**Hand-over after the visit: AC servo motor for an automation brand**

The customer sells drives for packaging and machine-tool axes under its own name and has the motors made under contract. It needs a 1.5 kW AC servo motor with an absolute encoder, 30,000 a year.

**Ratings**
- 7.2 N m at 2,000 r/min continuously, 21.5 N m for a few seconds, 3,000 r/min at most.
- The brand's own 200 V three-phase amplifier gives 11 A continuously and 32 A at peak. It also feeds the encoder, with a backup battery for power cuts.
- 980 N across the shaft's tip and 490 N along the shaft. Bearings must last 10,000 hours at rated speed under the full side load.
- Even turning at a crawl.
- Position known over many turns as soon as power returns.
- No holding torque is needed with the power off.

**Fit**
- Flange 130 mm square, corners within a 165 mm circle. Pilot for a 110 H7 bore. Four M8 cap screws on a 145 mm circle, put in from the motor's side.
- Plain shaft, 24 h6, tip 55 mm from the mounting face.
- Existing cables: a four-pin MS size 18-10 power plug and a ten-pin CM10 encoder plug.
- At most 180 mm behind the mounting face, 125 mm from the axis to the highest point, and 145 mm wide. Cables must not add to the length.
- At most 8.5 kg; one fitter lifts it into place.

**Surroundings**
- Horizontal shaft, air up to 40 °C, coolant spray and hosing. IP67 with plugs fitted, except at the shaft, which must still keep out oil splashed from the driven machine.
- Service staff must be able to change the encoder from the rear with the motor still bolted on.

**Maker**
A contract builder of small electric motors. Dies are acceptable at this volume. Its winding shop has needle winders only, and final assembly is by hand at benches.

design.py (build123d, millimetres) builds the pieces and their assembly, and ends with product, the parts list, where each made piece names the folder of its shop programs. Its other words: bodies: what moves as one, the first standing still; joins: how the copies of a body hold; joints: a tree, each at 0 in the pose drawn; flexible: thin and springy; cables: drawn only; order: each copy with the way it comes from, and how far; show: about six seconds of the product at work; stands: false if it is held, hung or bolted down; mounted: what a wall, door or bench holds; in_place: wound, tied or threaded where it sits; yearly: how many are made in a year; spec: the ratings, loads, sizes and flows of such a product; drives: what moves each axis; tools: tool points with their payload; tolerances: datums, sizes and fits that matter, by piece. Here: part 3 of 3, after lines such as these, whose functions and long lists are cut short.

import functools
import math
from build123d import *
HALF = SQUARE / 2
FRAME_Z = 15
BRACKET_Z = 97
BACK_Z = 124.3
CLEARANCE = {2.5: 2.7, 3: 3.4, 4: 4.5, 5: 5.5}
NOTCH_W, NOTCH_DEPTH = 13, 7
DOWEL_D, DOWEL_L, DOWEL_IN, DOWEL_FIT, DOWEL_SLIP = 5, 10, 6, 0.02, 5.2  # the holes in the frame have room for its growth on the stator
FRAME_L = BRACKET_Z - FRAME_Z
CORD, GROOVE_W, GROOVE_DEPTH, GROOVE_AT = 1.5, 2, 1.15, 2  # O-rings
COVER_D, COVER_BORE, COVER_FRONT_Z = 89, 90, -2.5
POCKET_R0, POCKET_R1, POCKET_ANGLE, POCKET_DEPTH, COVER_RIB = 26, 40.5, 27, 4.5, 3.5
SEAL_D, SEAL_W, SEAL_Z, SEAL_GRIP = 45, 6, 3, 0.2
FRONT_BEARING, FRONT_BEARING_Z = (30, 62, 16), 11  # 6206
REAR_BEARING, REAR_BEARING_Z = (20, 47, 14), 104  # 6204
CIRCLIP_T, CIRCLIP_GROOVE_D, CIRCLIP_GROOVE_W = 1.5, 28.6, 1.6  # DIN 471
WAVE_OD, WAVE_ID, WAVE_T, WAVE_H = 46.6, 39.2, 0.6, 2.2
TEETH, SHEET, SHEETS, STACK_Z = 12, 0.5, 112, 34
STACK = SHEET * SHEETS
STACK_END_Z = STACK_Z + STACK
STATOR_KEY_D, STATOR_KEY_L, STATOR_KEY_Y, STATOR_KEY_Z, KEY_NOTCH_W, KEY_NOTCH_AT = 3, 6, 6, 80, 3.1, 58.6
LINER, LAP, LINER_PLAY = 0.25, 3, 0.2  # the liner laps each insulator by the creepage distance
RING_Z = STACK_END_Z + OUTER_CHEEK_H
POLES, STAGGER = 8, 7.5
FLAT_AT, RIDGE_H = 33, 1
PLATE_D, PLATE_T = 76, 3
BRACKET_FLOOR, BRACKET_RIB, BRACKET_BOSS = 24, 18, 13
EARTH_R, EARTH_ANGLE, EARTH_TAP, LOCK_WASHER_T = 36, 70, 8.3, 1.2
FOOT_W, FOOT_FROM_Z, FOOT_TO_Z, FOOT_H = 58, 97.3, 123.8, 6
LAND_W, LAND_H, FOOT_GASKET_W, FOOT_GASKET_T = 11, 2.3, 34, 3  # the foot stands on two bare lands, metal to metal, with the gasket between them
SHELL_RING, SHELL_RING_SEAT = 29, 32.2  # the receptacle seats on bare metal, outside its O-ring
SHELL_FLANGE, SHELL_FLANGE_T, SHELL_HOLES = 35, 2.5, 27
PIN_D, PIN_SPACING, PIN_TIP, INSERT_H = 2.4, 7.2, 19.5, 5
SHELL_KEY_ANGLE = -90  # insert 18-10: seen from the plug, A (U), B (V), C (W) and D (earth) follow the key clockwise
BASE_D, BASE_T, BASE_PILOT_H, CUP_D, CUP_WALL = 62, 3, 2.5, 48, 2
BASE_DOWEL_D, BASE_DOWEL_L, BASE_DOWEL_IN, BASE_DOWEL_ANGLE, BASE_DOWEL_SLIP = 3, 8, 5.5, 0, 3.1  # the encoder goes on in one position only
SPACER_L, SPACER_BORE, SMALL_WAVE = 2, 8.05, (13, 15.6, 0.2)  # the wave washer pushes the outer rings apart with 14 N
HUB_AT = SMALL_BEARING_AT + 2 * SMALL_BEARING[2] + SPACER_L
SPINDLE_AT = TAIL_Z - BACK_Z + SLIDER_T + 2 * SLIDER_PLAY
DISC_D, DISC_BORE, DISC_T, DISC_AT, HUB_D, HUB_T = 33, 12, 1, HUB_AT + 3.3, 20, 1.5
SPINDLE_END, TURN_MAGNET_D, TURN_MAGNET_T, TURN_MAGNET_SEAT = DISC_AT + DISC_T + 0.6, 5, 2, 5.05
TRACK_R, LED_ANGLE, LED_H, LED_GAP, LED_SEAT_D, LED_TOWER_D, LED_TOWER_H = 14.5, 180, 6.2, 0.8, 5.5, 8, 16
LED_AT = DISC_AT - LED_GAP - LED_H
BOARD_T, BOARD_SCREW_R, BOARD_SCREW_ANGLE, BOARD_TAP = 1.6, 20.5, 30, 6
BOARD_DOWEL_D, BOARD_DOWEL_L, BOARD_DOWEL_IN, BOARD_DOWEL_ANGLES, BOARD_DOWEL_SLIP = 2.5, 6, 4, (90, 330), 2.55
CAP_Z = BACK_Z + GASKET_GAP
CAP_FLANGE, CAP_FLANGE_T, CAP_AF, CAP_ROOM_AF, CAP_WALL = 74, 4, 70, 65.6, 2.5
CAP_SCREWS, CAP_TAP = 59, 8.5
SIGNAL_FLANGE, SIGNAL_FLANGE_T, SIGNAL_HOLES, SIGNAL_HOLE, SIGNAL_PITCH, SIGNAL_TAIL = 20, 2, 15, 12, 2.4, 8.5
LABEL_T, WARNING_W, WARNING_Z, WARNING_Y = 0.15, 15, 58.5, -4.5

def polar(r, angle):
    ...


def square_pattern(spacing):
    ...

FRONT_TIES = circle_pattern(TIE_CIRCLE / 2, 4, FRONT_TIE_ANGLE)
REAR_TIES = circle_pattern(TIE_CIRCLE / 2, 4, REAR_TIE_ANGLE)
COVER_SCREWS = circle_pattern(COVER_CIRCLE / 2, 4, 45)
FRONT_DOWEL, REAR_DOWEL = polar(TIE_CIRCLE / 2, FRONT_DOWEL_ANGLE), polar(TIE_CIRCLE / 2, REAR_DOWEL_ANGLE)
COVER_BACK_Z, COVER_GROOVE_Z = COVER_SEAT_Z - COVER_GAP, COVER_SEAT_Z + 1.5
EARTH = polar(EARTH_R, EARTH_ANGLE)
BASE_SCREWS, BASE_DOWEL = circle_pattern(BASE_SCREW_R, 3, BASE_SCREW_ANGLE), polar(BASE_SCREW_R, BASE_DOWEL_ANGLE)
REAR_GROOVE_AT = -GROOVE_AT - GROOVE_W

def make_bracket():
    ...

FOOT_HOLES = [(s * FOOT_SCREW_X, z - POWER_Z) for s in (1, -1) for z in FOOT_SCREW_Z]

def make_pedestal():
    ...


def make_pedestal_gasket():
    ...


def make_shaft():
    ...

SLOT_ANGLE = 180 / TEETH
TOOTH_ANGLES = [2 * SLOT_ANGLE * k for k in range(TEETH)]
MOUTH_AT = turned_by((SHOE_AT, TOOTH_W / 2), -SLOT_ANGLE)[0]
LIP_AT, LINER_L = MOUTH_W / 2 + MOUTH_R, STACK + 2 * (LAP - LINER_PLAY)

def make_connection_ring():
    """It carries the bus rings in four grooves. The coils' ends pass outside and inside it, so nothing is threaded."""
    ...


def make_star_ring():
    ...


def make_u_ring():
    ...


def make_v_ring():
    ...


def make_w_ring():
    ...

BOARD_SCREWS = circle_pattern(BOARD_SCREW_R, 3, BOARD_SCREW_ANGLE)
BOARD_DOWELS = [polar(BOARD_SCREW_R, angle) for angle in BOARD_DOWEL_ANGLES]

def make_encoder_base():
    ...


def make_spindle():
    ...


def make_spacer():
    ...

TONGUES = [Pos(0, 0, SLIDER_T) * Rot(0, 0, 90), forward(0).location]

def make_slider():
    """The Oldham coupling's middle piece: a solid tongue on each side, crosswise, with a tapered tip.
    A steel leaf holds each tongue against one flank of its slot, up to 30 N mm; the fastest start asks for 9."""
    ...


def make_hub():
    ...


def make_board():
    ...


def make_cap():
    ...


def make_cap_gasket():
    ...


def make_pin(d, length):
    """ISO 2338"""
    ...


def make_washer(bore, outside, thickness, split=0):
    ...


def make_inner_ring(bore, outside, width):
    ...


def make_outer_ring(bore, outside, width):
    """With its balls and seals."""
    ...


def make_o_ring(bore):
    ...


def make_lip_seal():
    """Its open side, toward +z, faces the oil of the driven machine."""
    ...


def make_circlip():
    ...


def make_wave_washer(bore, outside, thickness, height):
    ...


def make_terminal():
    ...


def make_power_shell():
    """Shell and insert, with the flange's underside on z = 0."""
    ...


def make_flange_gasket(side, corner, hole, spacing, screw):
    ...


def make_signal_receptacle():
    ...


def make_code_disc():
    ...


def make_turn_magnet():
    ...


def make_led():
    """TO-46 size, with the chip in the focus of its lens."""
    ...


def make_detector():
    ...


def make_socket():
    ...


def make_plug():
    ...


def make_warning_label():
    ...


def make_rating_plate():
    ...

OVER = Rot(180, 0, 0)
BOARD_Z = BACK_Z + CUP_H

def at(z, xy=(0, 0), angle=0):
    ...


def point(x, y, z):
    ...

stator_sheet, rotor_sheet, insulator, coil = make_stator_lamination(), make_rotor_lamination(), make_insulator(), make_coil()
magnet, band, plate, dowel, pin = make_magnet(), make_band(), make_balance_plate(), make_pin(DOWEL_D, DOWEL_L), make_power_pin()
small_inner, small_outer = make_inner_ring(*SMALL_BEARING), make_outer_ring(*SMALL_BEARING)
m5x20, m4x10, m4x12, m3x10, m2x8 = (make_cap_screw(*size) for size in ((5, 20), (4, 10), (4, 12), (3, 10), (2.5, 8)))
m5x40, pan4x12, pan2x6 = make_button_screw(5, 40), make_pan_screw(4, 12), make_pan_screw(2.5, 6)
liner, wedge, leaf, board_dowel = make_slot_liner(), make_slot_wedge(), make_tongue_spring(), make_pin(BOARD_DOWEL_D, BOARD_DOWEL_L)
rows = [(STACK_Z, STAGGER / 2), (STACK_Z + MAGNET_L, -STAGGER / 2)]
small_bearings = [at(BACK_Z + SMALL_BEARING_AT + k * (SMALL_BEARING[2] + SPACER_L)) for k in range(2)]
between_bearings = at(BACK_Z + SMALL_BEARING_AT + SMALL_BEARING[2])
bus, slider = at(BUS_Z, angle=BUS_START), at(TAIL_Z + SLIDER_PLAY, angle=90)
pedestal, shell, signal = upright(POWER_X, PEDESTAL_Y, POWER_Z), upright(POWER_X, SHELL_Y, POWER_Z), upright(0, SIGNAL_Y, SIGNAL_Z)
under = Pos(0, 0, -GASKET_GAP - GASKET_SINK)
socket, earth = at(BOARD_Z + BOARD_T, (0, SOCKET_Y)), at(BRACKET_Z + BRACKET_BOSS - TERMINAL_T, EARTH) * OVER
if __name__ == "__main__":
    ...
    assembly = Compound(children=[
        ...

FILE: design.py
        at(BRACKET_Z) * make_bracket(),  # Rear bracket-1
        at(0) * make_shaft(),  # Shaft-1
        *[at(NOTCH_DEPTH, p) * OVER * m5x20 for p in FRONT_TIES],  # Flange screw
        *[at(COVER_FRONT_Z + POCKET_DEPTH, p) * OVER * m4x10 for p in COVER_SCREWS],  # Cover screw
        *[at(BACK_Z, p) * m5x40 for p in REAR_TIES],  # Bracket screw
        at(FRAME_Z - DOWEL_IN, FRONT_DOWEL) * dowel,  # Dowel-1
        at(BRACKET_Z + DOWEL_IN - DOWEL_L, REAR_DOWEL) * dowel,  # Dowel-2
        at(SEAL_Z + SEAL_W) * OVER * make_lip_seal(),  # Lip seal-1
        at(COVER_GROOVE_Z + GROOVE_W / 2) * make_o_ring(59),  # Cover O-ring-1
        at(FRAME_Z + GROOVE_AT + GROOVE_W / 2) * make_o_ring(118),  # Flange O-ring-1
        at(BRACKET_Z + REAR_GROOVE_AT + GROOVE_W / 2) * make_o_ring(120),  # Bracket O-ring-1
        at(FRONT_BEARING_Z - CIRCLIP_T) * make_circlip(),  # Circlip-1
        at(FRONT_BEARING_Z) * make_inner_ring(*FRONT_BEARING),  # Front bearing inner ring-1

        at(FRONT_BEARING_Z) * make_outer_ring(*FRONT_BEARING),  # Front bearing outer ring-1
        at(REAR_BEARING_Z) * make_inner_ring(*REAR_BEARING),  # Rear bearing inner ring-1
        at(REAR_BEARING_Z) * make_outer_ring(*REAR_BEARING),  # Rear bearing outer ring-1
        at(REAR_BEARING_Z + REAR_BEARING[2]) * make_wave_washer(WAVE_ID, WAVE_OD, WAVE_T, WAVE_H),  # Wave washer-1
        *[at(STACK_Z + k * SHEET) * stator_sheet for k in range(SHEETS)],  # Stator lamination
        at(STATOR_KEY_Z, (HALF - 0.1, STATOR_KEY_Y)) * Rot(0, -90, 0) * make_pin(STATOR_KEY_D, STATOR_KEY_L),  # Stator key-1
        *[at(STACK_Z + (STACK - LINER_L) / 2, angle=a + SLOT_ANGLE) * liner for a in TOOTH_ANGLES],  # Slot liner
        *[at(STACK_Z + STACK / 2, angle=a + SLOT_ANGLE) * Plane.YZ.offset(MOUTH_AT + LINER).location * wedge for a in TOOTH_ANGLES],  # Slot wedge
        *[at(STACK_Z, angle=a) * OVER * insulator for a in TOOTH_ANGLES],  # Tooth insulator
        *[at(STACK_END_Z, angle=a) * insulator for a in TOOTH_ANGLES],  # Tooth insulator
        *[at(STACK_Z + STACK / 2, angle=a) * coil for a in TOOTH_ANGLES],  # Coil
        at(RING_Z) * make_connection_ring(),  # Connection ring-1
        bus * make_star_ring(),  # Star ring-1
        bus * make_u_ring(),  # U ring-1
        bus * make_v_ring(),  # V ring-1
        bus * make_w_ring(),  # W ring-1
        *[at(STACK_Z + k * SHEET) * rotor_sheet for k in range(SHEETS // 2)],  # Rotor lamination
        *[at(STACK_Z + (k + 1) * SHEET) * OVER * rotor_sheet for k in range(SHEETS // 2, SHEETS)],  # Rotor lamination
        at(STACK_Z) * OVER * plate,  # Balance plate-1
        at(STACK_END_Z + PLATE_T) * OVER * plate,  # Balance plate-2
        *[at(z, angle=a + 360 * k / POLES) * Pos(FLAT_AT, 0) * magnet for z, a in rows for k in range(POLES)],  # Magnet
        *[at(z, angle=a) * band for z, a in rows],  # Magnet band
        at(BRACKET_Z + BRACKET_BOSS, EARTH, 180) * OVER * make_terminal(),  # Earth terminal-1
        earth * make_washer(4.1, 7, LOCK_WASHER_T, 0.3),  # Lock washer-1
        earth * Pos(0, 0, LOCK_WASHER_T) * m4x10,  # Earth screw-1
        pedestal * Pos(0, 0, -(FOOT_GASKET_T + LAND_H) / 2) * make_pedestal_gasket(),  # Pedestal gasket-1
        pedestal * make_pedestal(),  # Pedestal-1
        *[pedestal * Pos(*p, FOOT_H) * pan4x12 for p in FOOT_HOLES],  # Pedestal screw
        shell * Pos(0, 0, -GROOVE_DEPTH / 2) * make_o_ring(SHELL_RING),  # Receptacle O-ring-1
        shell * Rot(0, 0, SHELL_KEY_ANGLE) * make_power_shell(),  # Power receptacle-1
        *[shell * Pos(p) * pin for p in square_pattern(PIN_SPACING)],  # Power pin
        *[shell * Pos(*p, SHELL_FLANGE_T) * m3x10 for p in square_pattern(SHELL_HOLES)],  # Receptacle screw
        slider * make_slider(),  # Oldham slider-1
        *[slider * place * leaf for place in TONGUES],  # Tongue spring
        at(BACK_Z - BASE_DOWEL_IN, BASE_DOWEL) * make_pin(BASE_DOWEL_D, BASE_DOWEL_L),  # Encoder dowel-1
        at(BACK_Z) * make_encoder_base(),  # Encoder base-1
        *[at(BACK_Z + BASE_T, p) * m3x10 for p in BASE_SCREWS],  # Base screw
        at(BACK_Z + SPINDLE_AT, angle=90) * make_spindle(),  # Encoder spindle-1
        *[place * small_inner for place in small_bearings],  # Encoder bearing inner ring
        *[place * small_outer for place in small_bearings],  # Encoder bearing outer ring
        between_bearings * make_spacer(),  # Bearing spacer-1
        between_bearings * make_wave_washer(*SMALL_WAVE, SPACER_L),  # Encoder wave washer-1
        at(BACK_Z + SPINDLE_END - TURN_MAGNET_T) * make_turn_magnet(),  # Turn magnet-1
        at(BACK_Z + HUB_AT) * make_hub(),  # Disc hub-1
        at(BACK_Z + DISC_AT) * make_code_disc(),  # Code disc-1
        at(BACK_Z + LED_AT, polar(TRACK_R, LED_ANGLE), LED_ANGLE) * make_led(),  # Encoder LED-1
        *[at(BOARD_Z - BOARD_DOWEL_IN, p) * board_dowel for p in BOARD_DOWELS],  # Board dowel
        at(BOARD_Z) * make_board(),  # Encoder board-1
        at(BOARD_Z, polar(TRACK_R, LED_ANGLE)) * OVER * make_detector(),  # Detector-1
        *[at(BOARD_Z + BOARD_T, p) * pan2x6 for p in BOARD_SCREWS],  # Board screw
        socket * make_socket(),  # Board socket-1
        socket * make_plug(),  # Lead plug-1
        at(CAP_Z) * under * make_cap_gasket(),  # Cap gasket-1
        at(CAP_Z) * make_cap(),  # Encoder cap-1
        *[at(CAP_Z + CAP_FLANGE_T, p) * m4x12 for p in square_pattern(CAP_SCREWS)],  # Cap screw
        signal * under * make_flange_gasket(SIGNAL_FLANGE, 2, SIGNAL_HOLE, SIGNAL_HOLES, CLEARANCE[2.5]),  # Signal gasket-1
        signal * make_signal_receptacle(),  # Encoder receptacle-1
        *[signal * Pos(*p, SIGNAL_FLANGE_T) * m2x8 for p in square_pattern(SIGNAL_HOLES)],  # Signal screw
        Location(Plane(point(-HALF, WARNING_Y, WARNING_Z), x_dir=(0, 1, 0), z_dir=(1, 0, 0))) * make_warning_label(),  # Warning label-1
        Location(Plane(point(HALF, 0, FRAME_Z + FRAME_L / 2), x_dir=(0, -1, 0), z_dir=(-1, 0, 0))) * make_rating_plate(),  # Rating plate-1
    ])
